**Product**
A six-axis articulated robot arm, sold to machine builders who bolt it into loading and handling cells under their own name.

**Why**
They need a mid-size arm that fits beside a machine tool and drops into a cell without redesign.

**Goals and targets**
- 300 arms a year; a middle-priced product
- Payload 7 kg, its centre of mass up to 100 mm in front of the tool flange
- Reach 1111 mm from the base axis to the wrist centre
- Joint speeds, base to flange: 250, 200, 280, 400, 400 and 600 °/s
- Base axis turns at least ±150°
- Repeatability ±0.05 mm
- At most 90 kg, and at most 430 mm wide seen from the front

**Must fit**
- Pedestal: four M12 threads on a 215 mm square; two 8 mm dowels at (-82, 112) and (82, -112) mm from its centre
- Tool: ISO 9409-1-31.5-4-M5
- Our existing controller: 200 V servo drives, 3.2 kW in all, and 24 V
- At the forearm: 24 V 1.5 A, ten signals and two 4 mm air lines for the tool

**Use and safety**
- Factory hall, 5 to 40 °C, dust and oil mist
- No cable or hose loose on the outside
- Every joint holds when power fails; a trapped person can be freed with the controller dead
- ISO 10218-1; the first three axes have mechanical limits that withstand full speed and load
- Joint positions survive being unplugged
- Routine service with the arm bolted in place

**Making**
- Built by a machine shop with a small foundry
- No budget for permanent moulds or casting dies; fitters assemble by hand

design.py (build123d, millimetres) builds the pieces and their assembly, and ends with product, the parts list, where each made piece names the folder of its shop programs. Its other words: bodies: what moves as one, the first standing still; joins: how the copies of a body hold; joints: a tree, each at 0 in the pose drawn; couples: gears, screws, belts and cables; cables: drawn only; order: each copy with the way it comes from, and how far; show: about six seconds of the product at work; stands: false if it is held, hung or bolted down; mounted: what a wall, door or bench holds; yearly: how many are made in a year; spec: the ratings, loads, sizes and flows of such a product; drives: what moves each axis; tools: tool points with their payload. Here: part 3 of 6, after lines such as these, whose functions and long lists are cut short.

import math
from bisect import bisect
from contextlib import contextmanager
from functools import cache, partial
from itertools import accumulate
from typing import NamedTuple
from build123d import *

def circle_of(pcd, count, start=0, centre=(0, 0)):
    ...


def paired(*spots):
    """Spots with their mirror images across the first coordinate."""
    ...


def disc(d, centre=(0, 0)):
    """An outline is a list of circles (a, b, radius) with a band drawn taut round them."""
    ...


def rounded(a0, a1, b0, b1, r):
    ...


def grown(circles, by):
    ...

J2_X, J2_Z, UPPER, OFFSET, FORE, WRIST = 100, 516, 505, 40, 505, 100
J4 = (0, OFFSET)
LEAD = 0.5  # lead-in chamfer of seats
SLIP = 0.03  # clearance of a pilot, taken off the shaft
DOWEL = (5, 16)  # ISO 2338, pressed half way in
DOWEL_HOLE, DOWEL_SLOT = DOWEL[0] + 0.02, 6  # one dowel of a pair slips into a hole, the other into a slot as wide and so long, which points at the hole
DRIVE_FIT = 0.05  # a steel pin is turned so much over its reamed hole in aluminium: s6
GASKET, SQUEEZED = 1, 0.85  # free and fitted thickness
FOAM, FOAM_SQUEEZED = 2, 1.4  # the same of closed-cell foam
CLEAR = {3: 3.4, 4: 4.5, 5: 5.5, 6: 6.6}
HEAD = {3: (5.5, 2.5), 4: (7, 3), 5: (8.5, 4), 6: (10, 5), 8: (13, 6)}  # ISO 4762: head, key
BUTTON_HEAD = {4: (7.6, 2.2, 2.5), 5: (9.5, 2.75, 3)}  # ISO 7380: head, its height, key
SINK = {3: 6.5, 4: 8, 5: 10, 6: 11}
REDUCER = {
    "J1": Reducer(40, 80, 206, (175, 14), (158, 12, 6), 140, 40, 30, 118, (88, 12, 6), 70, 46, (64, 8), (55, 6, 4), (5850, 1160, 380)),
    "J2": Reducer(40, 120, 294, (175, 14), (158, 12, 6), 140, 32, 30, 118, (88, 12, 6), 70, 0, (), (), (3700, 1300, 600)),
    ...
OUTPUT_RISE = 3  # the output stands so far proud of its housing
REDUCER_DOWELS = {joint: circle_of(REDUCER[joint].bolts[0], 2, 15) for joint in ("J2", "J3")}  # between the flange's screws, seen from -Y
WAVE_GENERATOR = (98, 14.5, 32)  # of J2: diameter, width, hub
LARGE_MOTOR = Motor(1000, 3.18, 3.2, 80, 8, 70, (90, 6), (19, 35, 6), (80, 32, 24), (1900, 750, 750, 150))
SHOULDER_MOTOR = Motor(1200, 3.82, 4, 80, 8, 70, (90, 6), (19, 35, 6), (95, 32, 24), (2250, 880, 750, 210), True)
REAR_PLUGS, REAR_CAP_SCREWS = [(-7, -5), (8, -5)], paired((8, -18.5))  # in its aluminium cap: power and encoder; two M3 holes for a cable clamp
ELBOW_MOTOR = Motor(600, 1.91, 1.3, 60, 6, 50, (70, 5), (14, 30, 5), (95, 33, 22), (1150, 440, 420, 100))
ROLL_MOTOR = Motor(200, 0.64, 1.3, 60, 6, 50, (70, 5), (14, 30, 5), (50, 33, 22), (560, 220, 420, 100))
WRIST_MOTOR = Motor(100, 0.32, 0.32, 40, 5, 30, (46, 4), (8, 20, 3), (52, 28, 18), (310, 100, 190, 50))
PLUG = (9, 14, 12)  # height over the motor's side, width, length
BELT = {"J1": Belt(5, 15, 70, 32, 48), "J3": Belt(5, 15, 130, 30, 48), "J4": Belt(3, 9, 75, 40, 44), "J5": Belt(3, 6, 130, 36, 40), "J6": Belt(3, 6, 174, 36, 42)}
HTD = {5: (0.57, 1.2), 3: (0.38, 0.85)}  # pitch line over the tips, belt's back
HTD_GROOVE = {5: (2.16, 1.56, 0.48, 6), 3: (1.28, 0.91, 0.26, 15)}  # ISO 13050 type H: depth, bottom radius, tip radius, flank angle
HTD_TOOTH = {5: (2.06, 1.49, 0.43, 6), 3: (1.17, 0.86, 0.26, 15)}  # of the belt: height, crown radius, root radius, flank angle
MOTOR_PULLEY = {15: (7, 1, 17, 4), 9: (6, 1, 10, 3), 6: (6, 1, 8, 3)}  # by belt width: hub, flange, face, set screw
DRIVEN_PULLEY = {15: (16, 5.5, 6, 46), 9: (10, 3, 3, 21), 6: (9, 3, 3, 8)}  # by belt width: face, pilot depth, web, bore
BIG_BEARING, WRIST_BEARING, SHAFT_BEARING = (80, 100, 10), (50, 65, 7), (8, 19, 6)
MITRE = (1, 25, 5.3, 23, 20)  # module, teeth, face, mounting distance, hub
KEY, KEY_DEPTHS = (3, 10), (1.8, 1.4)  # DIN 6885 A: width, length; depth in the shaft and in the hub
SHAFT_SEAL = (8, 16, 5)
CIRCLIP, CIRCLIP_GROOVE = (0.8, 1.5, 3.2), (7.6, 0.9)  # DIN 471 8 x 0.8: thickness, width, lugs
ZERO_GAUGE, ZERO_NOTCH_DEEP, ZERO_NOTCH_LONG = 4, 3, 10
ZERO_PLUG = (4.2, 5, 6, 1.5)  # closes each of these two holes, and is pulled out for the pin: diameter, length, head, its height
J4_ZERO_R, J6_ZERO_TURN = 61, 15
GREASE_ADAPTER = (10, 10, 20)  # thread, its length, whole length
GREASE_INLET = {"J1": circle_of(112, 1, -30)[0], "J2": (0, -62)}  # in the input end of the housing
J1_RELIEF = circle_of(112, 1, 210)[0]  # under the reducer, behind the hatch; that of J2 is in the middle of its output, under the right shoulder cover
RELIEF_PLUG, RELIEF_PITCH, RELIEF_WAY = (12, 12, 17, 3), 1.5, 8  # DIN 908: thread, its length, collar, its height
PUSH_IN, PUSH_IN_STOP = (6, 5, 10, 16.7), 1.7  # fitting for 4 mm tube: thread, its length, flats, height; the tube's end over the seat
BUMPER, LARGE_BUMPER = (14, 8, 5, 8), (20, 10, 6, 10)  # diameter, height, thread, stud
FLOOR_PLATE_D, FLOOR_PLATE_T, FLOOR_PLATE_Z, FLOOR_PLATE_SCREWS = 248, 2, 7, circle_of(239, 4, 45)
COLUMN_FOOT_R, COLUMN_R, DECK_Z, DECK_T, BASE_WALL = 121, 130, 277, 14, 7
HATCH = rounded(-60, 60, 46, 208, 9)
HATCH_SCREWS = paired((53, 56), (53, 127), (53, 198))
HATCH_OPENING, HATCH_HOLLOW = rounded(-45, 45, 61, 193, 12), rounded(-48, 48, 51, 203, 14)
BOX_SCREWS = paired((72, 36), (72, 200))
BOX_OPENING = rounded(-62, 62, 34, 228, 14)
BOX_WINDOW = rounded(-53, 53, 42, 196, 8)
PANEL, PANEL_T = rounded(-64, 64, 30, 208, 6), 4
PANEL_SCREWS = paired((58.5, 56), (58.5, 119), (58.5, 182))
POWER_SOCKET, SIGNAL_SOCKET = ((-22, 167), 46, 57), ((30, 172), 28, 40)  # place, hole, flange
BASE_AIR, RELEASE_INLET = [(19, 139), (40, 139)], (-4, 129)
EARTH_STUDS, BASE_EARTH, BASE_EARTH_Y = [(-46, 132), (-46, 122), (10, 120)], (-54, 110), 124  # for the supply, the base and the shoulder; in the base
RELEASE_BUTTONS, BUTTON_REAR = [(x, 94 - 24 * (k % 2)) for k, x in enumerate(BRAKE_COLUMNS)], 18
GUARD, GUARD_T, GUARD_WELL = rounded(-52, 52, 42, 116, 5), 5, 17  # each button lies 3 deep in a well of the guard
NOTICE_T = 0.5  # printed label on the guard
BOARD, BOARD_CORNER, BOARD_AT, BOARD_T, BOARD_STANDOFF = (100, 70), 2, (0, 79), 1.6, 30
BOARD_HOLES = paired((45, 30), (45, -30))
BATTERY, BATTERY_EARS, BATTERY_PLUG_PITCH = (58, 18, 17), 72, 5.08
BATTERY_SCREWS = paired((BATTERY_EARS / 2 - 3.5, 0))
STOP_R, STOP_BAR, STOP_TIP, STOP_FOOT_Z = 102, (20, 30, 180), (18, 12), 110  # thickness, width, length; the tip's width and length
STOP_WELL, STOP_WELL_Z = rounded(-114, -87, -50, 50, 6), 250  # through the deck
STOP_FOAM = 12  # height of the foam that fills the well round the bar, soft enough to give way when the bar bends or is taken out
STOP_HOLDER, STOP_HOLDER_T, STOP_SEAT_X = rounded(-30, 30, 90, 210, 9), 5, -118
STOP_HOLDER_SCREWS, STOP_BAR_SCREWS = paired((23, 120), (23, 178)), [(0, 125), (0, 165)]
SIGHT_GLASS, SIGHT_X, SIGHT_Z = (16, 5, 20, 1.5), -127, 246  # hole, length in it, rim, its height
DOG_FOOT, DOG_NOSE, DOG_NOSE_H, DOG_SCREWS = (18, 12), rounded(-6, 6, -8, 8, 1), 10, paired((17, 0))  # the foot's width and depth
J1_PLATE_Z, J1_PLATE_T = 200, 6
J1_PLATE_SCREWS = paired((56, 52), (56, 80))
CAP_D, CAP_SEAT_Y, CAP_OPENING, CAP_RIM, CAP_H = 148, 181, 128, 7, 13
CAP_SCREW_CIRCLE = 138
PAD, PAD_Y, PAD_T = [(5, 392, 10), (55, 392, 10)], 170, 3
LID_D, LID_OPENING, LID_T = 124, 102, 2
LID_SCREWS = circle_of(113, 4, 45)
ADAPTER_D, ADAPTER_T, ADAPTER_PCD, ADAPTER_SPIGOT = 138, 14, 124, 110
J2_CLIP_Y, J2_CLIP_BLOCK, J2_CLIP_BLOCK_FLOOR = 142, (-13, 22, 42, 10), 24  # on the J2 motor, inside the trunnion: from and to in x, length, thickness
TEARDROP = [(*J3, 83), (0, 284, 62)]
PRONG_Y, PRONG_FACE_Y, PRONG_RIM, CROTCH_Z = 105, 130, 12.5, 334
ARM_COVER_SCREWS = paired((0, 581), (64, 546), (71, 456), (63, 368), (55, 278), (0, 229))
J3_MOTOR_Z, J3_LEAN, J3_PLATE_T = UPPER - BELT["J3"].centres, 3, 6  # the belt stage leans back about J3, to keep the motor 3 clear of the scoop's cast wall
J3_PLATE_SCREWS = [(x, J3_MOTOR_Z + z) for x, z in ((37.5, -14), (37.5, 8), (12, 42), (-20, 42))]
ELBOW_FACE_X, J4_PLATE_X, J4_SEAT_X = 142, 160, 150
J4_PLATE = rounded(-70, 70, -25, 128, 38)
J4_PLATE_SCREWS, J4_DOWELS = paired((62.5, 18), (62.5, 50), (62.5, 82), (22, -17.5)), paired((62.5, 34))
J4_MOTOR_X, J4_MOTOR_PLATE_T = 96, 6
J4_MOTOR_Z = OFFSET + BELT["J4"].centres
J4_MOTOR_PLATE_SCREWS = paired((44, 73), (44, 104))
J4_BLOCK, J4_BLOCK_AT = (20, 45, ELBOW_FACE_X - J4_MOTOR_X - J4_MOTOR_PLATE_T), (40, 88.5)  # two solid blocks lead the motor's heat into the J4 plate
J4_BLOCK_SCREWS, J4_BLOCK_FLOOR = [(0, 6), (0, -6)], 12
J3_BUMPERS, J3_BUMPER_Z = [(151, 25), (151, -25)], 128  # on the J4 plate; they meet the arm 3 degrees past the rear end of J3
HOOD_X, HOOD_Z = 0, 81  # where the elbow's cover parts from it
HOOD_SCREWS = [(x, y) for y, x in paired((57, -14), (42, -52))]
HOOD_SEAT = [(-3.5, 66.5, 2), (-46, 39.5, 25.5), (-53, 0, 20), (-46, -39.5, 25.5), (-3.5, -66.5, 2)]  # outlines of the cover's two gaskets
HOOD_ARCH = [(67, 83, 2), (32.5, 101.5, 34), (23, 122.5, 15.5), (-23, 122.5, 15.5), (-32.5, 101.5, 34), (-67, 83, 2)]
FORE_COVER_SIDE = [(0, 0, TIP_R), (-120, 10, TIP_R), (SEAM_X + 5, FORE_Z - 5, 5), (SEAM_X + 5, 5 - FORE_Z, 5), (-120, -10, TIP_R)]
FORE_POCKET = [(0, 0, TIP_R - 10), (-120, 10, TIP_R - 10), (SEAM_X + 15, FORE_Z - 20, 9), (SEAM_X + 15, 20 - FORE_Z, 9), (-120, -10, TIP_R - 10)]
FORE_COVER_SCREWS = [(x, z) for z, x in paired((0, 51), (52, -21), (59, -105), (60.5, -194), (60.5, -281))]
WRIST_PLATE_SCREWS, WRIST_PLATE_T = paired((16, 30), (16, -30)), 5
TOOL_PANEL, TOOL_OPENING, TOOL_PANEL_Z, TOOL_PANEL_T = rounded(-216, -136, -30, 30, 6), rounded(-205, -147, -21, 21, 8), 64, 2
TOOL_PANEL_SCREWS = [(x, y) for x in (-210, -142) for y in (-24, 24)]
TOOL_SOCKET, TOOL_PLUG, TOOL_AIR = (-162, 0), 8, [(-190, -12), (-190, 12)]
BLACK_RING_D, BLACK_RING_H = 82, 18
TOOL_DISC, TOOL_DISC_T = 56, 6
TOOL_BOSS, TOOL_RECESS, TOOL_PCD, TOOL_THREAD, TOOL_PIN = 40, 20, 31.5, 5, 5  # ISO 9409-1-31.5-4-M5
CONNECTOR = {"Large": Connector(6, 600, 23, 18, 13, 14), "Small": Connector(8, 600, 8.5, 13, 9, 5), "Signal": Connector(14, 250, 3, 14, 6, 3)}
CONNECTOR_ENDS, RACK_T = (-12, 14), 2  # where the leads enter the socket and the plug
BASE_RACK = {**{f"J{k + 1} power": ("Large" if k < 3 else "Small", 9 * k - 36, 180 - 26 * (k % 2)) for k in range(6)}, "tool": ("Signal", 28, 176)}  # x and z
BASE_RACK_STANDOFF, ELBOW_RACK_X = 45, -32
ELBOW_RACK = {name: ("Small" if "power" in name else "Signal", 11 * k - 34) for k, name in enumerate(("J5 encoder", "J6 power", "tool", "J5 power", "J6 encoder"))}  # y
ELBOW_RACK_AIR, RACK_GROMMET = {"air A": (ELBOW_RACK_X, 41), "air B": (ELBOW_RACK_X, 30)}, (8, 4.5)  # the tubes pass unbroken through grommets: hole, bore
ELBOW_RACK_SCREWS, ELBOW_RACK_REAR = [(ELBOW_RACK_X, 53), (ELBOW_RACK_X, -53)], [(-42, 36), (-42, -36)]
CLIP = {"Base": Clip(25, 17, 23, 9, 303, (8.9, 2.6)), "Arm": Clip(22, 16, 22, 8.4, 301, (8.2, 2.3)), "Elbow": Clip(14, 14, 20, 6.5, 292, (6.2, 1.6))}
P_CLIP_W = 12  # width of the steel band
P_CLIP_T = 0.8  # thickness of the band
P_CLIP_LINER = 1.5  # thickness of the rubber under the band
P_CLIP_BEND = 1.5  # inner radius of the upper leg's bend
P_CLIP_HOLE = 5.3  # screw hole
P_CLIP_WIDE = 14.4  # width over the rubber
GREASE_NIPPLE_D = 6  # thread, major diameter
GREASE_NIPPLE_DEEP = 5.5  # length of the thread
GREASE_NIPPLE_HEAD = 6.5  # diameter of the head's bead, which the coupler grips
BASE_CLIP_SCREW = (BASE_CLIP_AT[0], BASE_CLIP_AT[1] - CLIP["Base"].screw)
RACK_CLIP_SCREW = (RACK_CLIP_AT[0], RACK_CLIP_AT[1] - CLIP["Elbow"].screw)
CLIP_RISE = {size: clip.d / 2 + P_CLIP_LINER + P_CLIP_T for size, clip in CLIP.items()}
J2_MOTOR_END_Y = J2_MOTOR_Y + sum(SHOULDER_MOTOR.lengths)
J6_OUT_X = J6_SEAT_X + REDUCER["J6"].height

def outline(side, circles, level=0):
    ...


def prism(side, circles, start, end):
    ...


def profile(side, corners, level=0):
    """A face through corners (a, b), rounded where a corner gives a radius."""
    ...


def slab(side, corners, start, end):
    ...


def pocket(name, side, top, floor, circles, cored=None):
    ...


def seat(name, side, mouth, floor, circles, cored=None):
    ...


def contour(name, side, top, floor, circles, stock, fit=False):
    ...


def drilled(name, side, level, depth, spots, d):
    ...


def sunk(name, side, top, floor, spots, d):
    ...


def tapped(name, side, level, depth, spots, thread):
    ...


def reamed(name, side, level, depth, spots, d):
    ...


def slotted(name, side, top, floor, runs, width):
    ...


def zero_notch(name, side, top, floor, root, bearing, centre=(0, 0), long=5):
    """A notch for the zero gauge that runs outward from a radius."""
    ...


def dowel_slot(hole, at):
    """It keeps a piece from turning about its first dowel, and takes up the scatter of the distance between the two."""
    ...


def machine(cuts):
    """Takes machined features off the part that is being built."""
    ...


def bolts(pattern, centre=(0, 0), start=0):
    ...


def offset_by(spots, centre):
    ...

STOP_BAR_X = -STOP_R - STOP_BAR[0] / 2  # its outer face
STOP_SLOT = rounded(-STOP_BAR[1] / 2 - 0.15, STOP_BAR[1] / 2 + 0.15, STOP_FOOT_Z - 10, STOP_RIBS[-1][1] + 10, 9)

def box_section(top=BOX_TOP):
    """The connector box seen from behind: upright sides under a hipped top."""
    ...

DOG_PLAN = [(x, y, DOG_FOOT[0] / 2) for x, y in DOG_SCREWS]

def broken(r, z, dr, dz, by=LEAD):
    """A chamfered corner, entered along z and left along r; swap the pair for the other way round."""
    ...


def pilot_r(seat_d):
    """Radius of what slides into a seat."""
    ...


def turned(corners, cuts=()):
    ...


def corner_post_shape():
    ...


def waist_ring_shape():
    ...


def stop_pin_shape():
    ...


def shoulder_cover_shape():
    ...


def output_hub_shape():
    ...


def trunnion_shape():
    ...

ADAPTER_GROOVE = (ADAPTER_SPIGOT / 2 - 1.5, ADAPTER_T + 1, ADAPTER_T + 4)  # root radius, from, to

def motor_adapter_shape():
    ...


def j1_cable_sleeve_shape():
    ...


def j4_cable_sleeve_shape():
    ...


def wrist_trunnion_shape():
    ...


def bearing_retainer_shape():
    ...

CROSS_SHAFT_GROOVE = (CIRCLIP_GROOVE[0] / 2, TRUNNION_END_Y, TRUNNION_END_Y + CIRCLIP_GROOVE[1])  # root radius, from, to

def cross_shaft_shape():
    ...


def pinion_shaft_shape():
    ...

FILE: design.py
def flange_ring_shape():
    unit, r, top = REDUCER["J6"], BLACK_RING_D / 2, BLACK_RING_H
    bore = unit.body / 2 + 0.05
    corners = [*broken(bore, 0, 1, 1), (r, 0), *broken(r, top, -1, -1, 1), (bore, top)]
    return corners, [drilled("screws", "+Z", top, top + 0.5, bolts(unit.bolts), CLEAR[3]), sunk("heads", "+Z", top + 1, top - 2, bolts(unit.bolts), 6),
                     zero_notch("J6", "+Z", top, top - 1.5, bore - 3, J6_ZERO_TURN, long=12)]


def tool_flange_shape():
    unit, face = REDUCER["J6"], WRIST - J6_OUT_X
    spigot, r, boss, recess = pilot_r(unit.recess), TOOL_DISC / 2, TOOL_BOSS / 2 - 0.01, TOOL_RECESS / 2
    corners = [(5, -2.5), *broken(spigot, -2.5, -1, 1)[::-1], (spigot, 0), (r, 0), *broken(r, TOOL_DISC_T, -1, -1), (boss, TOOL_DISC_T), *broken(boss, face, -1, -1), *broken(recess, face, 1, -1)[::-1], (recess, face - 6), (5, face - 6)]
    screws = bolts(unit.output_bolts)
    return corners, [drilled("screws", "+Z", TOOL_DISC_T, TOOL_DISC_T + 0.5, screws, CLEAR[3]), sunk("heads", "+Z", TOOL_DISC_T + 1, TOOL_DISC_T - 3, screws, 6),
                     tapped("tool", "+Z", face, face + 2, circle_of(TOOL_PCD, 4, 45), TOOL_THREAD), reamed("pin hole", "+Z", face, 6, [(0, TOOL_PCD / 2)], TOOL_PIN),
                     zero_notch("J6", "-Z", 0, TOOL_DISC_T + 0.5, r - ZERO_NOTCH_DEEP, J6_ZERO_TURN)]


def make_corner_post():
    return turned(*corner_post_shape())


def make_waist_ring():
    return turned(*waist_ring_shape())


def make_shoulder_cover():
    return turned(*shoulder_cover_shape())


def make_output_hub():
    return turned(*output_hub_shape())


def make_trunnion():
    return turned(*trunnion_shape())


def grooved(shape, root, start, end):
    with BuildPart() as piece:
        add(turned(*shape))
        revolve(profile("Y", [(root, start), (root + 3, start), (root + 3, end), (root, end)]), Axis.Z, mode=Mode.SUBTRACT)
    return piece.part


def make_motor_adapter():
    return grooved(motor_adapter_shape(), *ADAPTER_GROOVE)


def make_stop_pin():
    return turned(*stop_pin_shape())


def make_bearing_retainer():
    return turned(*bearing_retainer_shape())


def make_j1_cable_sleeve():
    return turned(*j1_cable_sleeve_shape())


def make_j4_cable_sleeve():
    return turned(*j4_cable_sleeve_shape())


def make_wrist_trunnion():
    return turned(*wrist_trunnion_shape())


def make_cross_shaft():
    return grooved(cross_shaft_shape(), *CROSS_SHAFT_GROOVE)


def make_pinion_shaft():
    return turned(*pinion_shaft_shape())


def make_flange_ring():
    return turned(*flange_ring_shape())


def make_tool_flange():
    return turned(*tool_flange_shape())


# ---------------------------------------------------------------- Plates and gaskets

def j4_plate_cuts():
    unit = REDUCER["J4"]
    return [
        pocket("recess for the reducer", "+X", J4_PLATE_X + 1, J4_SEAT_X, disc(unit.flange[0] + 2, J4)),
        seat("pilot of the reducer", "+X", J4_SEAT_X, ELBOW_FACE_X - 0.5, disc(unit.body, J4)),
        tapped("reducer", "+X", J4_SEAT_X, 9, bolts(unit.bolts, J4), 3),
        drilled("screws", "+X", J4_PLATE_X, J4_PLATE_X - ELBOW_FACE_X + 0.5, J4_PLATE_SCREWS, CLEAR[5]),
        sunk("heads", "+X", J4_PLATE_X + 1, J4_PLATE_X - 7, J4_PLATE_SCREWS, SINK[5]),
        reamed("dowel hole", "-X", ELBOW_FACE_X, DOWEL[1] / 2 + 2, J4_DOWELS[:1], DOWEL_HOLE),
        seat("dowel slot", "-X", ELBOW_FACE_X, ELBOW_FACE_X + DOWEL[1] / 2 + 0.7, dowel_slot(*J4_DOWELS)),
        tapped("motor blocks", "-X", ELBOW_FACE_X, 9.5, paired(*offset_by(J4_BLOCK_SCREWS, J4_BLOCK_AT)), 4),
        zero_notch("J4", "+X", J4_PLATE_X, J4_PLATE_X - 6, J4_ZERO_R - 2, -90, J4, 8),
        tapped("bumpers", "+Z", J3_BUMPER_Z, BUMPER[3] + 1.5, J3_BUMPERS, BUMPER[2]),
    ]


def make_j4_plate():
    with BuildPart() as plate:
        extrude(Face(outline("X", J4_PLATE, ELBOW_FACE_X)), amount=J4_PLATE_X - ELBOW_FACE_X, dir=(1, 0, 0))
        machine(j4_plate_cuts())
    return plate.part


def j4_motor_block_cuts():
    """The block stands on the J4 plate at z = 0."""
    top, plate_screws = J4_BLOCK[2], [(y - J4_BLOCK_AT[0], z - J4_BLOCK_AT[1]) for y, z in J4_MOTOR_PLATE_SCREWS if y > 0]
    return [sunk("heads", "+Z", top + 1, J4_BLOCK_FLOOR, J4_BLOCK_SCREWS, SINK[4]), drilled("screws", "-Z", 0, J4_BLOCK_FLOOR + 0.5, J4_BLOCK_SCREWS, CLEAR[4]), tapped("motor plate", "+Z", top, 11, plate_screws, 4)]


def make_j4_motor_block():
    with BuildPart() as block:
        with BuildSketch():
            Rectangle(*J4_BLOCK[:2])
        extrude(amount=J4_BLOCK[2])
        machine(j4_motor_block_cuts())
    return block.part


J2_CLIP_BLOCK_SCREWS = [(x, z + CLIP_RISE["Arm"]) for x, z in REAR_CAP_SCREWS]

def j2_clip_block_cuts():
    """It stands on the motor's cap at y = 0, and the clip lies on z = 0."""
    _, _, long, thick = J2_CLIP_BLOCK
    return [sunk("heads", "+Y", long + 1, J2_CLIP_BLOCK_FLOOR, J2_CLIP_BLOCK_SCREWS, SINK[3]), drilled("screws", "-Y", 0, J2_CLIP_BLOCK_FLOOR + 0.5, J2_CLIP_BLOCK_SCREWS, CLEAR[3]),
            tapped("clip", "+Z", 0, thick + 2, [(CLIP["Arm"].screw, J2_CLIP_Y - J2_MOTOR_END_Y)], 5)]


def make_j2_clip_block():
    start, end, long, thick = J2_CLIP_BLOCK
    with BuildPart() as block:
        with BuildSketch():
            with Locations((start, 0)):
                Rectangle(end - start, long, align=(Align.MIN, Align.MIN))
        extrude(amount=-thick)
        machine(j2_clip_block_cuts())
    return block.part


def stop_bar_cuts():
    """Its foot stands on z = 0, and its outer face looks to -x."""
    (thick, _, long), (tip, high), cutter = STOP_BAR, STOP_TIP, 10
    return [slotted("shoulders of the tip", "+Z", long, long - high, [((-thick / 2, y), (thick / 2, y)) for y in ((tip + cutter) / 2, -(tip + cutter) / 2)], cutter),
            tapped("holder", "-X", -thick / 2, 14, offset_by(STOP_BAR_SCREWS, (0, -STOP_FOOT_Z)), 6), drilled("witness hole", "-X", -thick / 2, 2, [(0, SIGHT_Z - STOP_FOOT_Z)], 5)]


def make_stop_bar():
    with BuildPart() as bar:
        with BuildSketch():
            Rectangle(*STOP_BAR[:2])
        extrude(amount=STOP_BAR[2])
        machine(stop_bar_cuts())
    return bar.part


STOP_HOLDER_BACK_X = STOP_SEAT_X - SQUEEZED  # on its gasket
STOP_HOLDER_X = STOP_HOLDER_BACK_X - STOP_HOLDER_T
STOP_HEAD_X = STOP_HOLDER_X + 6.5


def stop_holder_cuts():
    """Its boss lies in the slot and carries the bar."""
    return [contour("boss", "+X", STOP_BAR_X, STOP_HOLDER_BACK_X, grown(STOP_SLOT, -0.15), 24, fit=True), drilled("screws", "+X", STOP_HOLDER_BACK_X, STOP_HOLDER_T + 0.5, STOP_HOLDER_SCREWS, CLEAR[5]),
            drilled("screws of the bar", "+X", STOP_BAR_X, STOP_BAR_X - STOP_HEAD_X + 0.5, STOP_BAR_SCREWS, CLEAR[6]), sunk("heads", "-X", STOP_HOLDER_X - 1, STOP_HEAD_X, STOP_BAR_SCREWS, SINK[6])]


def make_stop_holder():
    with BuildPart() as holder:
        extrude(Face(outline("X", STOP_HOLDER, STOP_HOLDER_X)), amount=STOP_BAR_X - STOP_HOLDER_X, dir=(1, 0, 0))
        machine(stop_holder_cuts())
    return holder.part


DOG_BODY, DOG_HEAD_Z = grown(DOG_PLAN, -SLIP / 2), 6.5


def stop_dog_cuts():
    """Its foot lies above z = 0, sunk in the shoulder."""
    return [contour("nose", "-Z", -DOG_NOSE_H, 0, DOG_NOSE, 22), sunk("heads", "-Z", -1, DOG_HEAD_Z, DOG_SCREWS, SINK[6]), drilled("screws", "+Z", DOG_FOOT[1], DOG_FOOT[1] - DOG_HEAD_Z + 0.5, DOG_SCREWS, CLEAR[6])]


def make_stop_dog():
    with BuildPart() as dog:
        extrude(Face(outline("Z", DOG_BODY, -DOG_NOSE_H)), amount=DOG_NOSE_H + DOG_FOOT[1], dir=(0, 0, 1))
        chamfer(dog.edges().group_by(Axis.Z)[-1], LEAD)
        machine(stop_dog_cuts())
    return dog.part


class Sheet(NamedTuple):
    """A flat piece on z = 0: its outline, cut-outs (outlines), and holes that are drilled afterwards."""
    thickness: float
    outline: list
    openings: list
    taps: list = []  # (thread, spots)


def holes(d, spots):
    return [disc(d, p) for p in spots]


def slots(d, spots, along):
    return [[(a - along[0], b - along[1], d / 2), (a + along[0], b + along[1], d / 2)] for a, b in spots]


def cut_out(sheet):
    with BuildPart() as piece:
        with BuildSketch():
            add(Face(outline("Z", sheet.outline)))
            add([Face(outline("Z", opening)) for opening in sheet.openings], mode=Mode.SUBTRACT)
            for d, spots in sheet.taps:
                with Locations(*spots):
                    Circle(d / 2, mode=Mode.SUBTRACT)
        extrude(amount=sheet.thickness, dir=(0, 0, 1))
    return piece.part


def motor_plate(motor, thickness, centre, circles, openings):
    return Sheet(thickness, circles, [disc(motor.pilot + 0.3, centre), *openings], [(motor.bolts[1], circle_of(motor.bolts[0], 4, 45, centre))])


def socket_screws(socket):
    centre, _, flange = socket
    return circle_of((flange - 8) * math.sqrt(2), 4, 45, centre)


def connector_cutout(size, a, b, upright=False):
    half = CONNECTOR[size].width / 2 + 1.8, CONNECTOR[size].thickness / 2 + 0.2
    da, db = half[::-1] if upright else half
    return rounded(a - da, a + da, b - db, b + db, 1.5)


BASE_RACK_SCREWS = [*socket_screws(POWER_SOCKET)[1:3], *socket_screws(SIGNAL_SOCKET)[::-3]]  # its standoffs are the nuts of these four
SOCKET_SCREWS = [p for socket in (POWER_SOCKET, SIGNAL_SOCKET) for p in socket_screws(socket) if p not in BASE_RACK_SCREWS]
J1_MOTOR_Y, J1_GUIDE, J4_GUIDE = BELT["J1"].centres, 44, 24
BOARD_SCREWS = offset_by(BOARD_HOLES, BOARD_AT)
SHEETS = {
    "J1 motor plate": motor_plate(LARGE_MOTOR, J1_PLATE_T, (0, J1_MOTOR_Y), [(0, 0, 31), (56, 50, 10), (56, 82, 10), (34, 107, 8), (-34, 107, 8), (-56, 82, 10), (-56, 50, 10)], [disc(J1_GUIDE), *slots(CLEAR[6], J1_PLATE_SCREWS, (0, 2))]),
    "J3 motor plate": motor_plate(ELBOW_MOTOR, J3_PLATE_T, (0, J3_MOTOR_Z), [(x, J3_MOTOR_Z + z, r) for x, z, r in ((24.5, -25, 6.5), (37.5, -16, 8), (37.5, 10, 8), (25, 30, 7), (12, 44, 8), (-20, 44, 8), (-25, 25, 6.5), (-24.5, -25, 6.5))], slots(CLEAR[5], J3_PLATE_SCREWS, (0, 1.5))),
    "J4 motor plate": motor_plate(ROLL_MOTOR, J4_MOTOR_PLATE_T, (0, J4_MOTOR_Z), [(*J4, 17), (44, 71, 7), (44, 106, 7), (26, 114, 6), (-26, 114, 6), (-44, 106, 7), (-44, 71, 7)], [disc(J4_GUIDE, J4), *slots(CLEAR[4], J4_MOTOR_PLATE_SCREWS, (0, 1.5))]),
    "Wrist motor plate": motor_plate(WRIST_MOTOR, WRIST_PLATE_T, (0, 0), rounded(-24, 24, -36, 36, 5), slots(CLEAR[4], WRIST_PLATE_SCREWS, (2, 0))),
    "Floor plate": Sheet(FLOOR_PLATE_T, disc(FLOOR_PLATE_D), [*holes(CLEAR[4], FLOOR_PLATE_SCREWS), disc(CLEAR[5], BASE_CLIP_SCREW)]),
    "Shoulder lid": Sheet(LID_T, disc(LID_D), holes(CLEAR[4], LID_SCREWS)),
    "Oblong pad": Sheet(PAD_T, grown(PAD, -1), holes(CLEAR[6], [p[:2] for p in PAD])),
    "Tool panel": Sheet(TOOL_PANEL_T, TOOL_PANEL, [disc(16.2, TOOL_SOCKET), *holes(12.2, TOOL_AIR), *holes(CLEAR[3], TOOL_PANEL_SCREWS)]),
    "Connector panel": Sheet(PANEL_T, PANEL, [*(disc(s[1], s[0]) for s in (POWER_SOCKET, SIGNAL_SOCKET)), *holes(12.2, [*BASE_AIR, *RELEASE_BUTTONS, RELEASE_INLET]), *holes(CLEAR[4], PANEL_SCREWS), *holes(CLEAR[3], [*BOARD_SCREWS, *BASE_RACK_SCREWS])],
                             [(3, SOCKET_SCREWS), (4, EARTH_STUDS)]),
    "Base plug rack": Sheet(RACK_T, [(*p, 4) for p in (*BASE_RACK_SCREWS[:2], (16, BASE_RACK_SCREWS[1][1]), *BASE_RACK_SCREWS[2:], (16, BASE_RACK_SCREWS[0][1]))],
                            [*(connector_cutout(*row, upright=True) for row in BASE_RACK.values()), *holes(CLEAR[3], BASE_RACK_SCREWS)]),
    "Elbow plug rack": Sheet(RACK_T, [(*ELBOW_RACK_SCREWS[0], 5), *((*p, 3) for p in ELBOW_RACK_REAR), (*ELBOW_RACK_SCREWS[1], 5), (-22, -38, 3), (-14, 14, -5), (*RACK_CLIP_SCREW, 5.5)],
                             [*(connector_cutout(size, ELBOW_RACK_X, y) for size, y in ELBOW_RACK.values()), *holes(RACK_GROMMET[0], ELBOW_RACK_AIR.values()), *holes(CLEAR[3], ELBOW_RACK_SCREWS), disc(CLEAR[5], RACK_CLIP_SCREW)]),
    "Button guard": Sheet(GUARD_T, GUARD, [*holes(GUARD_WELL, RELEASE_BUTTONS), *holes(3.6, BOARD_SCREWS)]),
    "Floor gasket": Sheet(GASKET, disc(FLOOR_PLATE_D), [disc(2 * (COLUMN_FOOT_R - BASE_WALL)), *holes(4.2, FLOOR_PLATE_SCREWS)]),
    "Holder gasket": Sheet(GASKET, STOP_HOLDER, [STOP_SLOT, *holes(CLEAR[5], STOP_HOLDER_SCREWS)]),
    "Stop foam": Sheet(STOP_FOAM, STOP_WELL, [rounded(STOP_BAR_X, STOP_BAR_X + STOP_BAR[0], -STOP_BAR[1] / 2, STOP_BAR[1] / 2, 0.5)]),
    "Box gasket": Sheet(GASKET, grown(box_section(), -2), [BOX_OPENING, *holes(CLEAR[5], BOX_SCREWS)]),
    "Hatch gasket": Sheet(GASKET, HATCH, [HATCH_OPENING, *holes(CLEAR[4], HATCH_SCREWS)]),
    "Shoulder gasket": Sheet(GASKET, disc(CAP_D + 1), [disc(CAP_OPENING), *holes(4.2, circle_of(CAP_SCREW_CIRCLE, 4))]),
    "Arm gasket": Sheet(GASKET, TEARDROP, [grown(TEARDROP, -PRONG_RIM - 0.5), *holes(4.2, ARM_COVER_SCREWS)]),
    "Forearm gasket": Sheet(GASKET, FORE_COVER_SIDE, [[(x + 8 * (x < -200), z, r) for x, z, r in FORE_POCKET], *holes(3.2, FORE_COVER_SCREWS)]),
    "Panel gasket": Sheet(GASKET, PANEL, [BOX_WINDOW, *holes(4.2, PANEL_SCREWS)]),
    "Lid gasket": Sheet(GASKET, disc(LID_D), [disc(LID_OPENING), *holes(4.2, LID_SCREWS)]),
    "Tool gasket": Sheet(GASKET, TOOL_PANEL, [TOOL_OPENING, *holes(3.2, TOOL_PANEL_SCREWS)]),
    "Elbow gasket": Sheet(GASKET, HOOD_SEAT, [[(5, 30, 10), (*ELBOW_RACK_SCREWS[0], 6), *((*p, 4) for p in ELBOW_RACK_REAR), (*ELBOW_RACK_SCREWS[1], 6), (5, -30, 10)], *holes(4.2, HOOD_SCREWS)]),
    "Elbow arch gasket": Sheet(FOAM, HOOD_ARCH, [[(61, HOOD_Z - 3, 2), *grown(HOOD_ARCH[1:-1], -5), (-61, HOOD_Z - 3, 2)]]),
}


def make_j1_motor_plate():
    return cut_out(SHEETS["J1 motor plate"])


def make_j3_motor_plate():
    return cut_out(SHEETS["J3 motor plate"])


def make_j4_motor_plate():
    return cut_out(SHEETS["J4 motor plate"])


def make_wrist_motor_plate():
    return cut_out(SHEETS["Wrist motor plate"])


def make_floor_plate():
    return cut_out(SHEETS["Floor plate"])


def make_shoulder_lid():
    return cut_out(SHEETS["Shoulder lid"])


def make_oblong_pad():
    return cut_out(SHEETS["Oblong pad"])


def make_button_guard():
    return cut_out(SHEETS["Button guard"])


def make_tool_panel():
    return cut_out(SHEETS["Tool panel"])


def make_connector_panel():
    return cut_out(SHEETS["Connector panel"])


def make_base_plug_rack():
    return cut_out(SHEETS["Base plug rack"])


def make_elbow_plug_rack():
    return cut_out(SHEETS["Elbow plug rack"])


def make_box_gasket():
    return cut_out(SHEETS["Box gasket"])


def make_floor_gasket():
    return cut_out(SHEETS["Floor gasket"])


def make_holder_gasket():
    return cut_out(SHEETS["Holder gasket"])


def make_stop_foam():
    return cut_out(SHEETS["Stop foam"])


def make_hatch_gasket():
    return cut_out(SHEETS["Hatch gasket"])


def make_shoulder_gasket():
    return cut_out(SHEETS["Shoulder gasket"])


def make_arm_gasket():
    return cut_out(SHEETS["Arm gasket"])


def make_forearm_gasket():
    return cut_out(SHEETS["Forearm gasket"])


def make_panel_gasket():
    return cut_out(SHEETS["Panel gasket"])


def make_lid_gasket():
    return cut_out(SHEETS["Lid gasket"])


def make_tool_gasket():
    return cut_out(SHEETS["Tool gasket"])


def make_elbow_gasket():
    return cut_out(SHEETS["Elbow gasket"])


def make_elbow_arch_gasket():
    return cut_out(SHEETS["Elbow arch gasket"])


def make_battery_and_brake_board():
    return cut_out(Sheet(BOARD_T, rounded(-BOARD[0] / 2, BOARD[0] / 2, -BOARD[1] / 2, BOARD[1] / 2, BOARD_CORNER), holes(3.2, BOARD_HOLES)))


# ---------------------------------------------------------------- Bought parts

UP = (Align.CENTER, Align.CENTER, Align.MIN)
DOWN = (Align.CENTER, Align.CENTER, Align.MAX)


def hexagon(flats, start, end):
    return slab("Z", circle_of(flats / math.cos(math.pi / 6), 6), start, end)


def rods(d, spots, start, end):
    return [prism("Z", disc(d, p), start, end) for p in spots]


@cache
def make_screw(thread, length):
    (head, key), r = HEAD[thread], thread / 2
    with BuildPart() as screw:
        revolve(profile("Y", [(0, -length), (0.8 * r, -length), (r, 0.2 * r - length), (r, 0), (head / 2, 0), *broken(head / 2, thread, -1, -1, thread / 10), (0, thread)]), Axis.Z)
        add(hexagon(key, 0.45 * thread, thread), mode=Mode.SUBTRACT)
    return screw.part


@cache
def make_button_screw(thread, length):
    (head, high, key), r = BUTTON_HEAD[thread], thread / 2
    with BuildPart() as screw:
        revolve(profile("Y", [(0, -length), (0.8 * r, -length), (r, 0.2 * r - length), (r, 0), (head / 2, 0), (head / 2, 0.15 * high), (0.4 * head, 0.7 * high, head / 4), (0.22 * head, high), (0, high)]), Axis.Z)
        add(hexagon(key, 0.35 * high, high), mode=Mode.SUBTRACT)
    return screw.part


@cache
def make_set_screw(thread, length):
    with BuildPart() as screw:
        Cylinder(thread / 2, length, align=DOWN)
        add(hexagon(thread / 2, -0.4 * length, 0), mode=Mode.SUBTRACT)
    return screw.part


def make_bearing_ring(sizes, inner):
    bore, outside, width = sizes
    r0, r1 = (bore / 2, (bore * 0.68 + outside * 0.32) / 2) if inner else ((bore * 0.68 + outside * 0.32) / 2 + 0.1, outside / 2)
    shield = [] if inner else [(r0 + (r1 - r0) / 2, width), (r0 + (r1 - r0) / 2, width - 0.4), (r0, width - 0.4), (r0, 0.4), (r0 + (r1 - r0) / 2, 0.4), (r0 + (r1 - r0) / 2, 0)]
    return turned([(r1, 0), (r1, width), *(shield or [(r0, width), (r0, 0)])])


def shaft_r(unit):
    """Radius of a reducer's input shaft inside the unit."""
    return unit.bore / 2 + 3.5 if unit.bore else unit.input[0] / 2 - 1


def output_foot(unit):
    return unit.height - 0.6 * min(unit.height, unit.output / 2.5)


SHAFT_SHOULDER, END_WASHER = 4, (6.6, 22, 2)  # of a motor's shaft; ISO 7094 M6
J2_MOTOR_LEVEL = -REDUCER["J2"].depth - ADAPTER_T  # in the reducer's own frame
WAVE_TOP = J2_MOTOR_LEVEL + SHOULDER_MOTOR.shaft[1] + 0.5
FLEXSPLINE = (WAVE_GENERATOR[0] / 2 + 0.3, WAVE_GENERATOR[0] / 2 + 1.3)  # radii


def make_reducer_housing(joint):
    unit = REDUCER[joint]
    (flange, thick), r, top, low = unit.flange, pilot_r(unit.body), unit.height - OUTPUT_RISE, -unit.depth
    bore = (FLEXSPLINE[1] if joint == "J2" else shaft_r(unit)) + 0.3
    below = [*broken(r, low, -1, 1, 0.8)[::-1], (r, 0)] if low else []
    with BuildPart() as housing:
        add(turned([(bore, low), *below, (flange / 2, 0), (flange / 2, thick), (r, thick), *broken(r, top, -1, -1, 0.8), (unit.output / 2 + 0.3, top), (unit.output / 2 + 0.3, output_foot(unit) - 0.3), (bore, output_foot(unit) - 0.3)]))
        add(rods(CLEAR[unit.bolts[2]], bolts(unit.bolts), 0, thick), mode=Mode.SUBTRACT)
        if joint == "J3":  # sunk heads, under the belt
            add(rods(9.5, bolts(unit.bolts), 0, 5.5), mode=Mode.SUBTRACT)
        if joint in REDUCER_DOWELS:
            first, second = [(x, y if joint == "J2" else -y) for x, y in REDUCER_DOWELS[joint]]
            add([*rods(DOWEL_HOLE, [first], 0, thick), prism("Z", dowel_slot(first, second), 0, thick)], mode=Mode.SUBTRACT)
        if joint in GREASE_INLET:  # its way ends at the output bearing, outside the flexspline
            (x, y), level = GREASE_INLET[joint], output_foot(unit) - 3
            add([*rods(PUSH_IN[0], [(x, y)], low, low + 7), *rods(3, [(x, y)], low, level + 2), Solid.make_cylinder(1.4, math.hypot(x, y), Plane((0, 0, level), z_dir=(x, y, 0)))], mode=Mode.SUBTRACT)
        if joint == "J1":  # grease outlet, from the wave generator
            level = low + RELIEF_PLUG[1] + 2
            add([*rods(RELIEF_PLUG[0], [J1_RELIEF], low, level + RELIEF_PLUG[0] / 2), Solid.make_cylinder(RELIEF_WAY / 2, math.hypot(*J1_RELIEF), Plane((0, 0, level), z_dir=(*J1_RELIEF, 0)))], mode=Mode.SUBTRACT)
        if joint == "J2":  # seat of the motor adapter
            add([*rods(ADAPTER_SPIGOT, [(0, 0)], low, low + 6.5), *rods(6, circle_of(ADAPTER_PCD, 6), low, low + 13)], mode=Mode.SUBTRACT)
    return housing.part


def make_reducer_output(joint):
    unit = REDUCER[joint]
    r, top, foot, bore = pilot_r(unit.output), unit.height, output_foot(unit), shaft_r(unit) + 0.3 if unit.bore else 0
    with BuildPart() as output:
        add(turned([(bore, foot), (r, foot), *broken(r, top, -1, -1), (unit.recess / 2, top), (unit.recess / 2, top - 3), (bore, top - 3)]))
        if joint == "J2":
            add(turned([(FLEXSPLINE[0], foot), *((r, WAVE_TOP - WAVE_GENERATOR[1]) for r in FLEXSPLINE), (FLEXSPLINE[1], foot)]))
            Hole(RELIEF_PLUG[0] / 2)  # grease outlet, from inside the flexspline
        add(rods(unit.output_bolts[2], bolts(unit.output_bolts), top - 1.5 * unit.output_bolts[2] - 1.5, top), mode=Mode.SUBTRACT)
    return output.part


def make_reducer_input(joint):
    unit = REDUCER[joint]
    end, r, bore = -unit.depth - unit.input[1], unit.input[0] / 2, unit.bore / 2
    top = unit.height - 3 if bore else output_foot(unit) - 0.5
    with BuildPart() as shaft:
        add(turned([(bore, end), *broken(r, end, -1, 1, 0.3)[::-1], (r, -unit.depth - 0.3), (shaft_r(unit), -unit.depth - 0.3), (shaft_r(unit), top), (bore, top)]))
        add(rods(unit.input_bolts[2], bolts(unit.input_bolts), end, end + 5.6), mode=Mode.SUBTRACT)
    return shaft.part


def keyway(d, key, start, end):
    """What a hub leaves free for the key of its shaft, facing x."""
    return slab("Z", [(0, -key / 2), (d / 2 + 0.4 * key + 0.3, -key / 2), (d / 2 + 0.4 * key + 0.3, key / 2), (0, key / 2)], start, end)


def make_wave_generator():
    """The Oldham coupling between its hub and its cam isn't drawn"""
    (cam, wide, hub), (d, _, key), low = WAVE_GENERATOR, SHOULDER_MOTOR.shaft, J2_MOTOR_LEVEL + SHAFT_SHOULDER
    with BuildPart() as generator:
        add(turned([*broken(d / 2, low, 1, 1, 0.3), (hub / 2, low), (hub / 2, WAVE_TOP - wide), (cam / 2, WAVE_TOP - wide), *broken(cam / 2, WAVE_TOP, -1, -1), (d / 2, WAVE_TOP)]))
        add([keyway(d, key, low, WAVE_TOP), *rods(16, circle_of(58, 6), low, WAVE_TOP)], mode=Mode.SUBTRACT)
    return generator.part


def motor_section(motor, start, end):
    """The square body, fluted at its corners for the screws."""
    half = motor.frame / 2
    return prism("Z", rounded(-half, half, -half, half, 3), start, end).cut(*(prism("Z", [(x, y, HEAD[motor.bolts[1]][0] / 2 + 1), (1.4 * x, 1.4 * y, half / 3)], start - 1, end + 1) for x, y in circle_of(motor.bolts[0], 4, 45)))


def plug_centres(motor):
    """The middles of the power plug and the encoder plug."""
    stator, brake, _ = motor.lengths
    if motor.rear_plugs:
        return tuple(Vector(*p, -sum(motor.lengths) - PLUG[2] / 2) for p in REAR_PLUGS)
    return Vector(motor.frame / 2 + PLUG[0] / 2, 0, PLUG[2] / 2 - stator), Vector(0, 0.31 * motor.frame + PLUG[0] / 2, -stator - brake - 2 - PLUG[2] / 2)


def make_motor_stator(motor):
    half, long = motor.frame / 2, motor.lengths[0]
    with BuildPart() as stator:
        add(prism("Z", rounded(-half, half, -half, half, 2), -motor.flange, 0))
        add(rods(CLEAR[motor.bolts[1]] - 0.2, circle_of(motor.bolts[0], 4, 45), -motor.flange, 0), mode=Mode.SUBTRACT)
        add(motor_section(motor, -long, -motor.flange))
        Cylinder(motor.pilot / 2, 2.5, align=UP)
        if not motor.rear_plugs:
            with Locations(plug_centres(motor)[0]):
                Box(*PLUG)  # keyed power plug in its socket
        add([*rods(motor.shaft[0] + 3.4, [(0, 0)], -long, 3), *rods(0.52 * motor.frame + 1, [(0, 0)], -long, -motor.flange - 5)], mode=Mode.SUBTRACT)
    return stator.part


def make_motor_rotor(motor):
    (d, length, key), (stator, brake, _) = motor.shaft, motor.lengths
    r, magnet, neck = d / 2, 0.26 * motor.frame, SHAFT_SHOULDER if motor.frame == 80 else 2
    with BuildPart() as rotor:
        add(turned([(0, -stator - brake - 6), (r, -stator - brake - 6), (r, 4 - stator), (magnet, 4 - stator), (magnet, -motor.flange - 6), (r + 1.5, -motor.flange - 6), (r + 1.5, neck), (r, neck), *broken(r, length, -1, -1), (0, length)]))
        with Locations((0, 0, length - 1.5)):
            Box(r + 0.4 * key, key - 0.02, length - 7, align=(Align.MIN, Align.CENTER, Align.MAX))
        if motor == SHOULDER_MOTOR:
            add(rods(6, [(0, 0)], length - 16, length), mode=Mode.SUBTRACT)  # tapped centre, DIN 332
    return rotor.part


def make_motor_brake(motor):
    stator, long, _ = motor.lengths
    with BuildPart() as brake:
        add(motor_section(motor, -stator - long, -stator))
        add(rods(motor.shaft[0] + 0.4, [(0, 0)], -stator - long, -stator), mode=Mode.SUBTRACT)
    return brake.part


def make_motor_encoder(motor):
    top, r = -sum(motor.lengths[:2]), 0.31 * motor.frame
    end = top - motor.lengths[2]
    with BuildPart() as encoder:
        add(turned([(0, end), (r, end, 3), (r, top), (motor.shaft[0] / 2 + 0.2, top), (motor.shaft[0] / 2 + 0.2, top - 7), (0, top - 7)]))
        if motor.rear_plugs:  # keyed, in their sockets
            for centre, sizes in zip(plug_centres(motor), (PLUG, (PLUG[1], PLUG[0], PLUG[2]))):
                with Locations(centre):
                    Box(*sizes)
            add(rods(3, REAR_CAP_SCREWS, end, end + 8), mode=Mode.SUBTRACT)
        else:
            with Locations((0, r - 2, top - 2)):
                Box(PLUG[1], PLUG[0] + 2, PLUG[2], align=(Align.CENTER, Align.MIN, Align.MAX))  # keyed encoder plug in its socket
    return encoder.part


def pulley_set_screw(belt, motor):
    """Tip and length of a motor pulley's set screw, which bears on the key."""
    d, _, key = motor.shaft
    return d / 2 + 0.4 * key, 5


def htd_face(form, middles, at):
    """The face inside a ring of belt teeth or pulley grooves. at(s, h) is the point s along the pitch line and h under the pulley's tips."""
    deep, crown, root, lean = form[0], form[1], form[2], math.radians(form[3])
    low, high, half = root * (1 - math.sin(lean)), deep - crown * (1 - math.sin(lean)), math.pi / 4 - lean / 2
    wide = crown * math.cos(lean) + (high - low) * math.tan(lean)
    mouth = wide + root * math.cos(lean)
    flank = [(mouth, 0), (mouth - root * math.sin(half), root * (1 - math.cos(half))), (wide, low), (crown * math.cos(lean), high)]
    teeth = [[at(s + u, h) for u, h in (*((-u, h) for u, h in flank), (0, deep), *flank[::-1])] for s in middles]
    points = [p for tooth in teeth for p in tooth] + teeth[0][:1]
    return Face(Wire([edge for k in range(0, len(points) - 1, 3) for edge in (Edge.make_three_point_arc(*points[k:k + 3]), Edge.make_line(*points[k + 2:k + 4]))]))


def pulley_face(belt, teeth):
    r, tip = belt.radius(teeth), belt.radius(teeth) - HTD[belt.pitch][0]
    return htd_face(HTD_GROOVE[belt.pitch], [k * belt.pitch for k in range(teeth)], lambda s, h: ((tip - h) * math.cos(s / r), (tip - h) * math.sin(s / r)))


def make_keyed_pulley(belt, teeth, motor):
    """Flanged, for a shaft like that motor's."""
    (hub, flange, face, thread), (d, _, key) = MOTOR_PULLEY[belt.width], motor.shaft
    tip, boss, top = belt.radius(teeth) - HTD[belt.pitch][0], sum(pulley_set_screw(belt, motor)) + 1, hub + 2 * flange + face
    with BuildPart() as pulley:
        extrude(Pos(0, 0, hub + flange) * pulley_face(belt, teeth), amount=face, dir=(0, 0, 1))
        add([*rods(2 * tip + 5, [(0, 0)], hub, hub + flange), *rods(2 * tip + 5, [(0, 0)], top - flange, top), *rods(2 * boss, [(0, 0)], 0, hub)])
        Hole(d / 2)
        add(keyway(d, key, 0, top), mode=Mode.SUBTRACT)
        add(prism("X", disc(thread, (0, hub / 2)), 0, boss + 1), mode=Mode.SUBTRACT)
    return pulley.part


def make_motor_pulley(belt, motor):
    return make_keyed_pulley(belt, belt.driver, motor)


def make_reducer_pulley(joint):
    """Sits on a reducer's input end, which enters at z = 0."""
    belt, unit = BELT[joint], REDUCER[joint]
    (face, pilot, web, bore), r = DRIVEN_PULLEY[belt.width], unit.input[0] / 2
    with BuildPart() as pulley:
        extrude(pulley_face(belt, belt.driven), amount=face, dir=(0, 0, 1))
        revolve(profile("Y", [(0, 0), *broken(r, 0, 1, 1, 0.3)[::-1], (r, pilot), (bore / 2, pilot), (bore / 2, pilot + web), (r + 0.5, pilot + web), (r + 0.5, face), (0, face)]), Axis.Z, mode=Mode.SUBTRACT)
        add(rods(CLEAR[unit.input_bolts[2]] - 0.2, bolts(unit.input_bolts), pilot, pilot + web), mode=Mode.SUBTRACT)
    return pulley.part


def belt_point(belt, s, h):
    """The point s along the loop, clockwise from the top of the motor pulley, and h outside the pitch line."""
    r1, r2, c = belt.radius(belt.driver), belt.radius(belt.driven), belt.centres
    a = math.asin((r1 - r2) / c)
    run, wrap = c * math.cos(a), r2 * (math.pi - 2 * a)
    if s < run:
        return (r1 + h) * math.sin(a) + s * math.cos(a), (r1 + h) * math.cos(a) - s * math.sin(a)
    if s < run + wrap:
        t = math.pi / 2 - a - (s - run) / r2
        return c + (r2 + h) * math.cos(t), (r2 + h) * math.sin(t)
    if s < 2 * run + wrap:
        s -= run + wrap
        return c + (r2 + h) * math.sin(a) - s * math.cos(a), -(r2 + h) * math.cos(a) - s * math.sin(a)
    t = a - math.pi / 2 - (s - 2 * run - wrap) / r1
    return (r1 + h) * math.cos(t), (r1 + h) * math.sin(t)


def groove_angles(belt):
    """Where a belt tooth lies on the motor pulley and on the driven one."""
    (x1, y1), (x2, y2) = belt_point(belt, (belt.teeth - 1.5) * belt.pitch, 0), belt_point(belt, (belt.centres // belt.pitch + 2.5) * belt.pitch, 0)
    return math.degrees(math.atan2(y1, x1)), math.degrees(math.atan2(y2, x2 - belt.centres))


def make_belt(belt):
    over, back = HTD[belt.pitch]
    with BuildPart() as piece:
        with BuildSketch():
            add(Face(outline("Z", [(0, 0, belt.radius(belt.driver) + back), (belt.centres, 0, belt.radius(belt.driven) + back)])))
            add(htd_face(HTD_TOOTH[belt.pitch], [(k + 0.5) * belt.pitch for k in range(belt.teeth)], lambda s, h: belt_point(belt, s, 0.02 - over - h)), mode=Mode.SUBTRACT)
        extrude(amount=belt.width / 2, both=True)
    return piece.part


GEAR_SCREW_Z = MITRE[3] - 4


def make_mitre_gear():
    """Its pitch cone has its apex at the origin."""
    module, teeth, face, back, hub = MITRE
    r, slant = module * teeth / 2, math.sqrt(0.5)
    small = 1 - face * slant / r
    flank = [(-1.5, 0.95), (-0.6, 0.86), (0, 0.72), (0.5, 0.54), (1, 0.3)]  # height over the pitch cone, half thickness
    section = [Vector(r + h * slant, k * t, r - h * slant) for k in (1, -1) for h, t in flank[::k]]
    root_r, root_z, bore = r - 1.25 * slant, r + 1.25 * slant, SHAFT_BEARING[0] / 2
    with BuildPart() as gear:
        add(turned([(bore, root_z * small + 0.9), (root_r * small - 0.9, root_z * small + 0.9), (root_r * small, root_z * small), (root_r, root_z), (hub / 2, root_z + root_r - hub / 2), (hub / 2, back), (bore, back)]))
        with PolarLocations(0, teeth):
            add(Solid.make_loft([Wire.make_polygon([p * f for p in section]) for f in (small + 0.002, 0.998)], True))
        add([keyway(2 * bore, KEY[0], 0, back), prism("X", disc(4, (0, GEAR_SCREW_Z)), 0, hub)], mode=Mode.SUBTRACT)
    return gear.part


def make_key():
    """It stands on z = 0, and its length lies along y."""
    with BuildPart() as key:
        with BuildSketch():
            SlotOverall(KEY[1] - 0.02, KEY[0] - 0.01, rotation=90)
        extrude(amount=KEY[0])
    return key.part


def make_circlip():
    (thick, wide, lug), inner, gap, ear = CIRCLIP, CIRCLIP_GROOVE[0] / 2, 1.8, 2.4
    with BuildPart() as ring:
        with BuildSketch():
            with Locations((0, 0.2 * wide)):
                Circle(inner + 0.8 * wide)
            with Locations((0, -0.6 * inner)):
                Rectangle(gap + 2 * ear, inner + lug, align=(Align.CENTER, Align.MAX))
            Circle(inner + lug, mode=Mode.INTERSECT)
            Circle(inner, mode=Mode.SUBTRACT)
            Rectangle(gap, inner + 2 * lug, align=(Align.CENTER, Align.MAX), mode=Mode.SUBTRACT)
            with Locations(*paired(((gap + ear) / 2, -inner - lug / 2))):
                Circle(ear / 4, mode=Mode.SUBTRACT)  # for the pliers
        extrude(amount=thick)
    return ring.part


def make_shaft_seal():
    """Its open side and its lip look down, to the grease."""
    (bore, outside, wide), lip = SHAFT_SEAL, SHAFT_SEAL[0] / 2 - 0.05
    r = outside / 2 + 0.05
    return turned([(lip, 1), (lip + 0.6, 0.4), (lip + 1.4, 0.4), (lip + 1.4, wide - 1.2), (r - 1.2, wide - 1.2), (r - 1.2, 0), (r, 0), *broken(r, wide, -1, -1, 0.3), (bore / 2 + 0.5, wide)])


def make_push_in_fitting():
    (d, long, flats, high), r = PUSH_IN, PUSH_IN[2] / 2 - 0.1
    with BuildPart() as fitting:
        add(turned([(0, -long), *broken(d / 2, -long, -1, 1)[::-1], (d / 2, 0), (r, 0), *broken(r, high - 2.2, -1, -1), (3, high - 2.2), (3, high - 1.1), (4, high - 1.1), (4, high), (0, high)]))
        add(hexagon(flats, 0, 4))
        add([*rods(3, [(0, 0)], -long, high), *rods(4.2, [(0, 0)], PUSH_IN_STOP, high)], mode=Mode.SUBTRACT)
    return fitting.part


def make_grease_adapter():
    """Screwed flush into a wall from outside, with the tube already in its swivelling socket."""
    (d, threaded, long), r = GREASE_ADAPTER, GREASE_NIPPLE_D / 2
    with BuildPart() as adapter:
        add(turned([(2.1, -long), (d / 2 - 1, -long), (d / 2 - 1, -threaded), (d / 2, 1 - threaded), (d / 2, 0), (r, 0), (r, -7.5), (1.25, -7.5), (1.25, -threaded), (2.1, -threaded)]))
        Box(d, 1.2, 1, align=DOWN, mode=Mode.SUBTRACT)  # for the driver
    return adapter.part


def make_bumper(d, high, thread, stud):
    return turned([(0, -stud), *broken(thread / 2, -stud, -1, 1)[::-1], (thread / 2, 0), (d / 2, 0), (d / 2, high, 3), (0, high)])


def make_zero_plug():
    d, long, head, high = ZERO_PLUG
    return turned([(0, -long), *broken(d / 2, -long, -1, 1)[::-1], (d / 2, 0), (head / 2, 0), (head / 2, high), (0, high)])


def make_relief_plug():
    d, long, collar, high = RELIEF_PLUG
    with BuildPart() as plug:
        add(turned([(0, -long), *broken(d / 2, -long, -1, 1, 1)[::-1], (d / 2, 0), (collar / 2, 0), *broken(collar / 2, high, -1, -1), (0, high)]))
        add(hexagon(d / 2, -4, high), mode=Mode.SUBTRACT)
    return plug.part


def make_sight_glass():
    hole, long, rim, high = SIGHT_GLASS
    r = (hole + DRIVE_FIT) / 2
    return turned([(0, -1), (r - 2, -1), (r - 2, -long), *broken(r, -long, -1, 1)[::-1], (r, 0), (rim / 2, 0), (rim / 2, high, 1), (0, high)])

def make_grease_nipple(form):
    lean = math.radians(form.angle)
    along = (math.sin(lean), 0, math.cos(lean))
    with BuildPart() as nipple:
        Cylinder(GREASE_NIPPLE_D / 2, GREASE_NIPPLE_DEEP, align=(Align.CENTER, Align.CENTER, Align.MAX))
        chamfer(nipple.edges().group_by(Axis.Z)[0], 0.6)
        with BuildSketch():
            RegularPolygon(form.flats / 2, 6, major_radius=False, rotation=30)  # a flat faces +x
        extrude(amount=form.body)
        with BuildSketch(Plane(origin=(0, 0, form.knee), x_dir=(along[2], 0, -along[0]), z_dir=(0, -1, 0))):  # half the head
            f = form.out
            Polygon((0, 0), (3, 0), (3, f), (2.45, f + 1.4), (2.45, f + 2.8), (GREASE_NIPPLE_HEAD / 2, f + 3.8), (GREASE_NIPPLE_HEAD / 2, f + 4.9), (1.6, f + 7.5), (0, f + 7.5), align=None)
        revolve(axis=Axis((0, 0, form.knee), along))
        with Locations(Plane(origin=(0, 0, form.knee), x_dir=(along[2], 0, -along[0]), z_dir=along).offset(form.out + 7.5)):
            Cylinder(1, 1, mode=Mode.SUBTRACT)
            with Locations((0, 0, -0.9)):
                Sphere(0.9)  # the ball that closes it
        with Locations((0, 0, -GREASE_NIPPLE_DEEP)):
            Cylinder(1.25, GREASE_NIPPLE_DEEP + form.knee, align=(Align.CENTER, Align.CENTER, Align.MIN), mode=Mode.SUBTRACT)
    return nipple.part


def make_connector(size):
    (low, high), wide, thick, catch = CONNECTOR_ENDS, CONNECTOR[size].width, CONNECTOR[size].thickness, -RACK_T - 0.05
    ear = [(-1, low), (0.8, low), (1.7, -8), (1.7, -6), (2.3, catch - 0.5), (2.3, catch), (1.7, catch), (1.7, -0.5), (0.9, -0.5), (0.9, -8), (0.4, low + 1.5), (-1, low + 1.5)]
    with BuildPart() as pair:
        with Locations((0, 0, low)):
            Box(wide, thick, 6 - low, align=UP)  # socket
        Box(wide + 6, thick, 1.5, align=UP)
        add([slab("Y", [(k * (wide / 2 + x), z) for x, z in ear], -2, 2) for k in (1, -1)])
        Box(wide, thick - 2, high, align=UP)  # plug
        Box(4, thick / 2, high - 2, align=(Align.CENTER, Align.MIN, Align.MIN))  # and its latch
    return pair.part


def make_tool_socket():
    with BuildPart() as socket:
        add(make_panel_part(16, 19, 9, 14, 11))
        with Locations((0, 0, -14)):
            Box(CONNECTOR["Signal"].width, CONNECTOR["Signal"].thickness, TOOL_PLUG, align=DOWN)  # keyed plug on its rear header
    return socket.part


def make_round_socket(socket, pins):
    _, hole, flange = socket
    r, half = hole / 2 - 0.3, flange / 2
    with BuildPart() as piece:
        add(prism("Z", rounded(-half, half, -half, half, 4), 0, 3))
        add(turned([(0, -16), (r, -16), (r, 20), (r - 2.5, 20), (r - 2.5, 8), (0, 8)]))
        add(rods(1.5, [*circle_of(1.3 * r, pins - pins // 3), *circle_of(0.6 * r, pins // 3)], 8, 16))
        add(rods(CLEAR[3], socket_screws(((0, 0), hole, flange)), 0, 3), mode=Mode.SUBTRACT)
    return piece.part


def make_panel_part(d, flats, above, below, bore):
    """A fitting that passes through a panel, whose front is z = 0."""
    with BuildPart() as piece:
        add(turned([(0, -below), (d / 2, -below), (d / 2, 0), (d / 2 - 1, 0), (d / 2 - 1, above), *([(bore / 2, above), (bore / 2, 4), (0, 4)] if bore else [(0, above)])]))
        add(hexagon(flats, 0, 3))
    return piece.part


def make_release_button():
    return turned([(0, -BUTTON_REAR), (5, -BUTTON_REAR), (5, -12), (6, -12), (6, 0), (7, 0), *broken(7, 1.5, -1, -1, 0.8), (4.5, 1.5), (4.5, 1.8), (0, 1.8)])


def make_brake_notice():
    return cut_out(Sheet(NOTICE_T, grown(GUARD, -1), [*holes(GUARD_WELL, RELEASE_BUTTONS), *holes(SINK[3], BOARD_SCREWS)]))


def make_release_inlet():
    return turned([(0, -14), (6, -14), (6, 0), (6.9, 0), *broken(6.9, 2, -1, -1), (3.15, 2), (3.15, -8), (1.25, -8), (1.25, 0), (0, 0)])


def make_air_fitting():
    with BuildPart() as fitting:
        add(make_panel_part(12, 14, 9, 14, 4))
        add([*rods(3, [(0, 0)], -14, 9), *rods(4, [(0, 0)], -14, -5)], mode=Mode.SUBTRACT)  # open from one tube socket to the other
    return fitting.part


def make_panel_nut(d, flats):
    with BuildPart() as nut:
        add(hexagon(flats, -3, 0))
        Hole(d / 2)
    return nut.part


def make_standoff(thread, flats, length, stud=0):
    """Without a stud it is tapped right through."""
    with BuildPart() as post:
        add(hexagon(flats, 0, length))
        if stud:
            Cylinder(thread / 2, stud, align=DOWN)
        add(rods(thread, [(0, 0)], length - 2.5 * thread if stud else 0, length), mode=Mode.SUBTRACT)
    return post.part


def make_battery():
    with BuildPart() as pack:
        Box(*BATTERY, align=UP)
        fillet(pack.edges().filter_by(Axis.X).group_by(Axis.Z)[-1], 5)
        Box(BATTERY_EARS + 2, 10, 2, align=UP)
        add(rods(CLEAR[3], BATTERY_SCREWS, 0, 2), mode=Mode.SUBTRACT)
    return pack.part


def make_p_clip_band(clip):
    r, b = clip.d / 2 + P_CLIP_LINER + P_CLIP_T / 2, P_CLIP_BEND + P_CLIP_T / 2  # to the middle of the band: the loop, the upper leg's bend
    zl, zu = r + P_CLIP_T / 2, 1.5 * P_CLIP_T + 0.2
    fall = math.asin((zl - zu - b) / (r + b))
    xb = (r + b) * math.cos(fall)
    deg = math.degrees(fall)
    with BuildPart() as band:
        with BuildLine(Plane.XZ) as path:
            Line((clip.end, P_CLIP_T / 2), (0, P_CLIP_T / 2))
            CenterArc((0, zl), r, -90, -270 - deg)
            CenterArc((xb, zu + b), b, 180 - deg, 90 + deg)
            Line((xb, zu), (clip.end, zu))
        with BuildSketch(Plane(origin=(clip.end, 0, P_CLIP_T / 2), x_dir=(0, 1, 0), z_dir=(-1, 0, 0))):
            Rectangle(P_CLIP_W, P_CLIP_T)
        sweep(path=path.line)
        with Locations((clip.screw, 0)):
            Cylinder(P_CLIP_HOLE / 2, 10, mode=Mode.SUBTRACT)
        fillet(band.edges().filter_by(Axis.Z).group_by(Axis.X)[-1], 0.4 * P_CLIP_W)  # the legs' rounded ends
    return band.part


def make_p_clip_liner(clip):
    r = clip.d / 2 + P_CLIP_LINER  # the band's inside
    zl = r + P_CLIP_T
    with BuildPart() as liner:
        with BuildSketch(Plane.YZ) as channel:  # a channel that grips the band's edges
            with Locations((0, (P_CLIP_T + P_CLIP_LINER - 0.8) / 2)):
                Rectangle(P_CLIP_WIDE, P_CLIP_T + P_CLIP_LINER + 0.8)
            with Locations((0, P_CLIP_T / 2)):
                Rectangle(P_CLIP_W + 0.1, P_CLIP_T + 0.1, mode=Mode.SUBTRACT)
            with Locations((0, -0.5)):
                Rectangle(P_CLIP_W - 4, 1.2, mode=Mode.SUBTRACT)
        extrude(amount=clip.run)
        revolve(channel.sketch, axis=Axis((0, 0, zl), (0, 1, 0)), revolution_arc=clip.arc)
        split(bisect_by=Plane.XY)  # the screw presses the lips flat on the face below
    return liner.part


def make_grommet(hole, thickness, bore):
    r, lip = hole / 2, hole / 2 + (hole - bore) / 4
    return turned([(bore / 2, -1.5), (lip, -1.5), (lip, 0), (r, 0), (r, thickness), (lip, thickness), (lip, thickness + 1.5), (bore / 2, thickness + 1.5)])
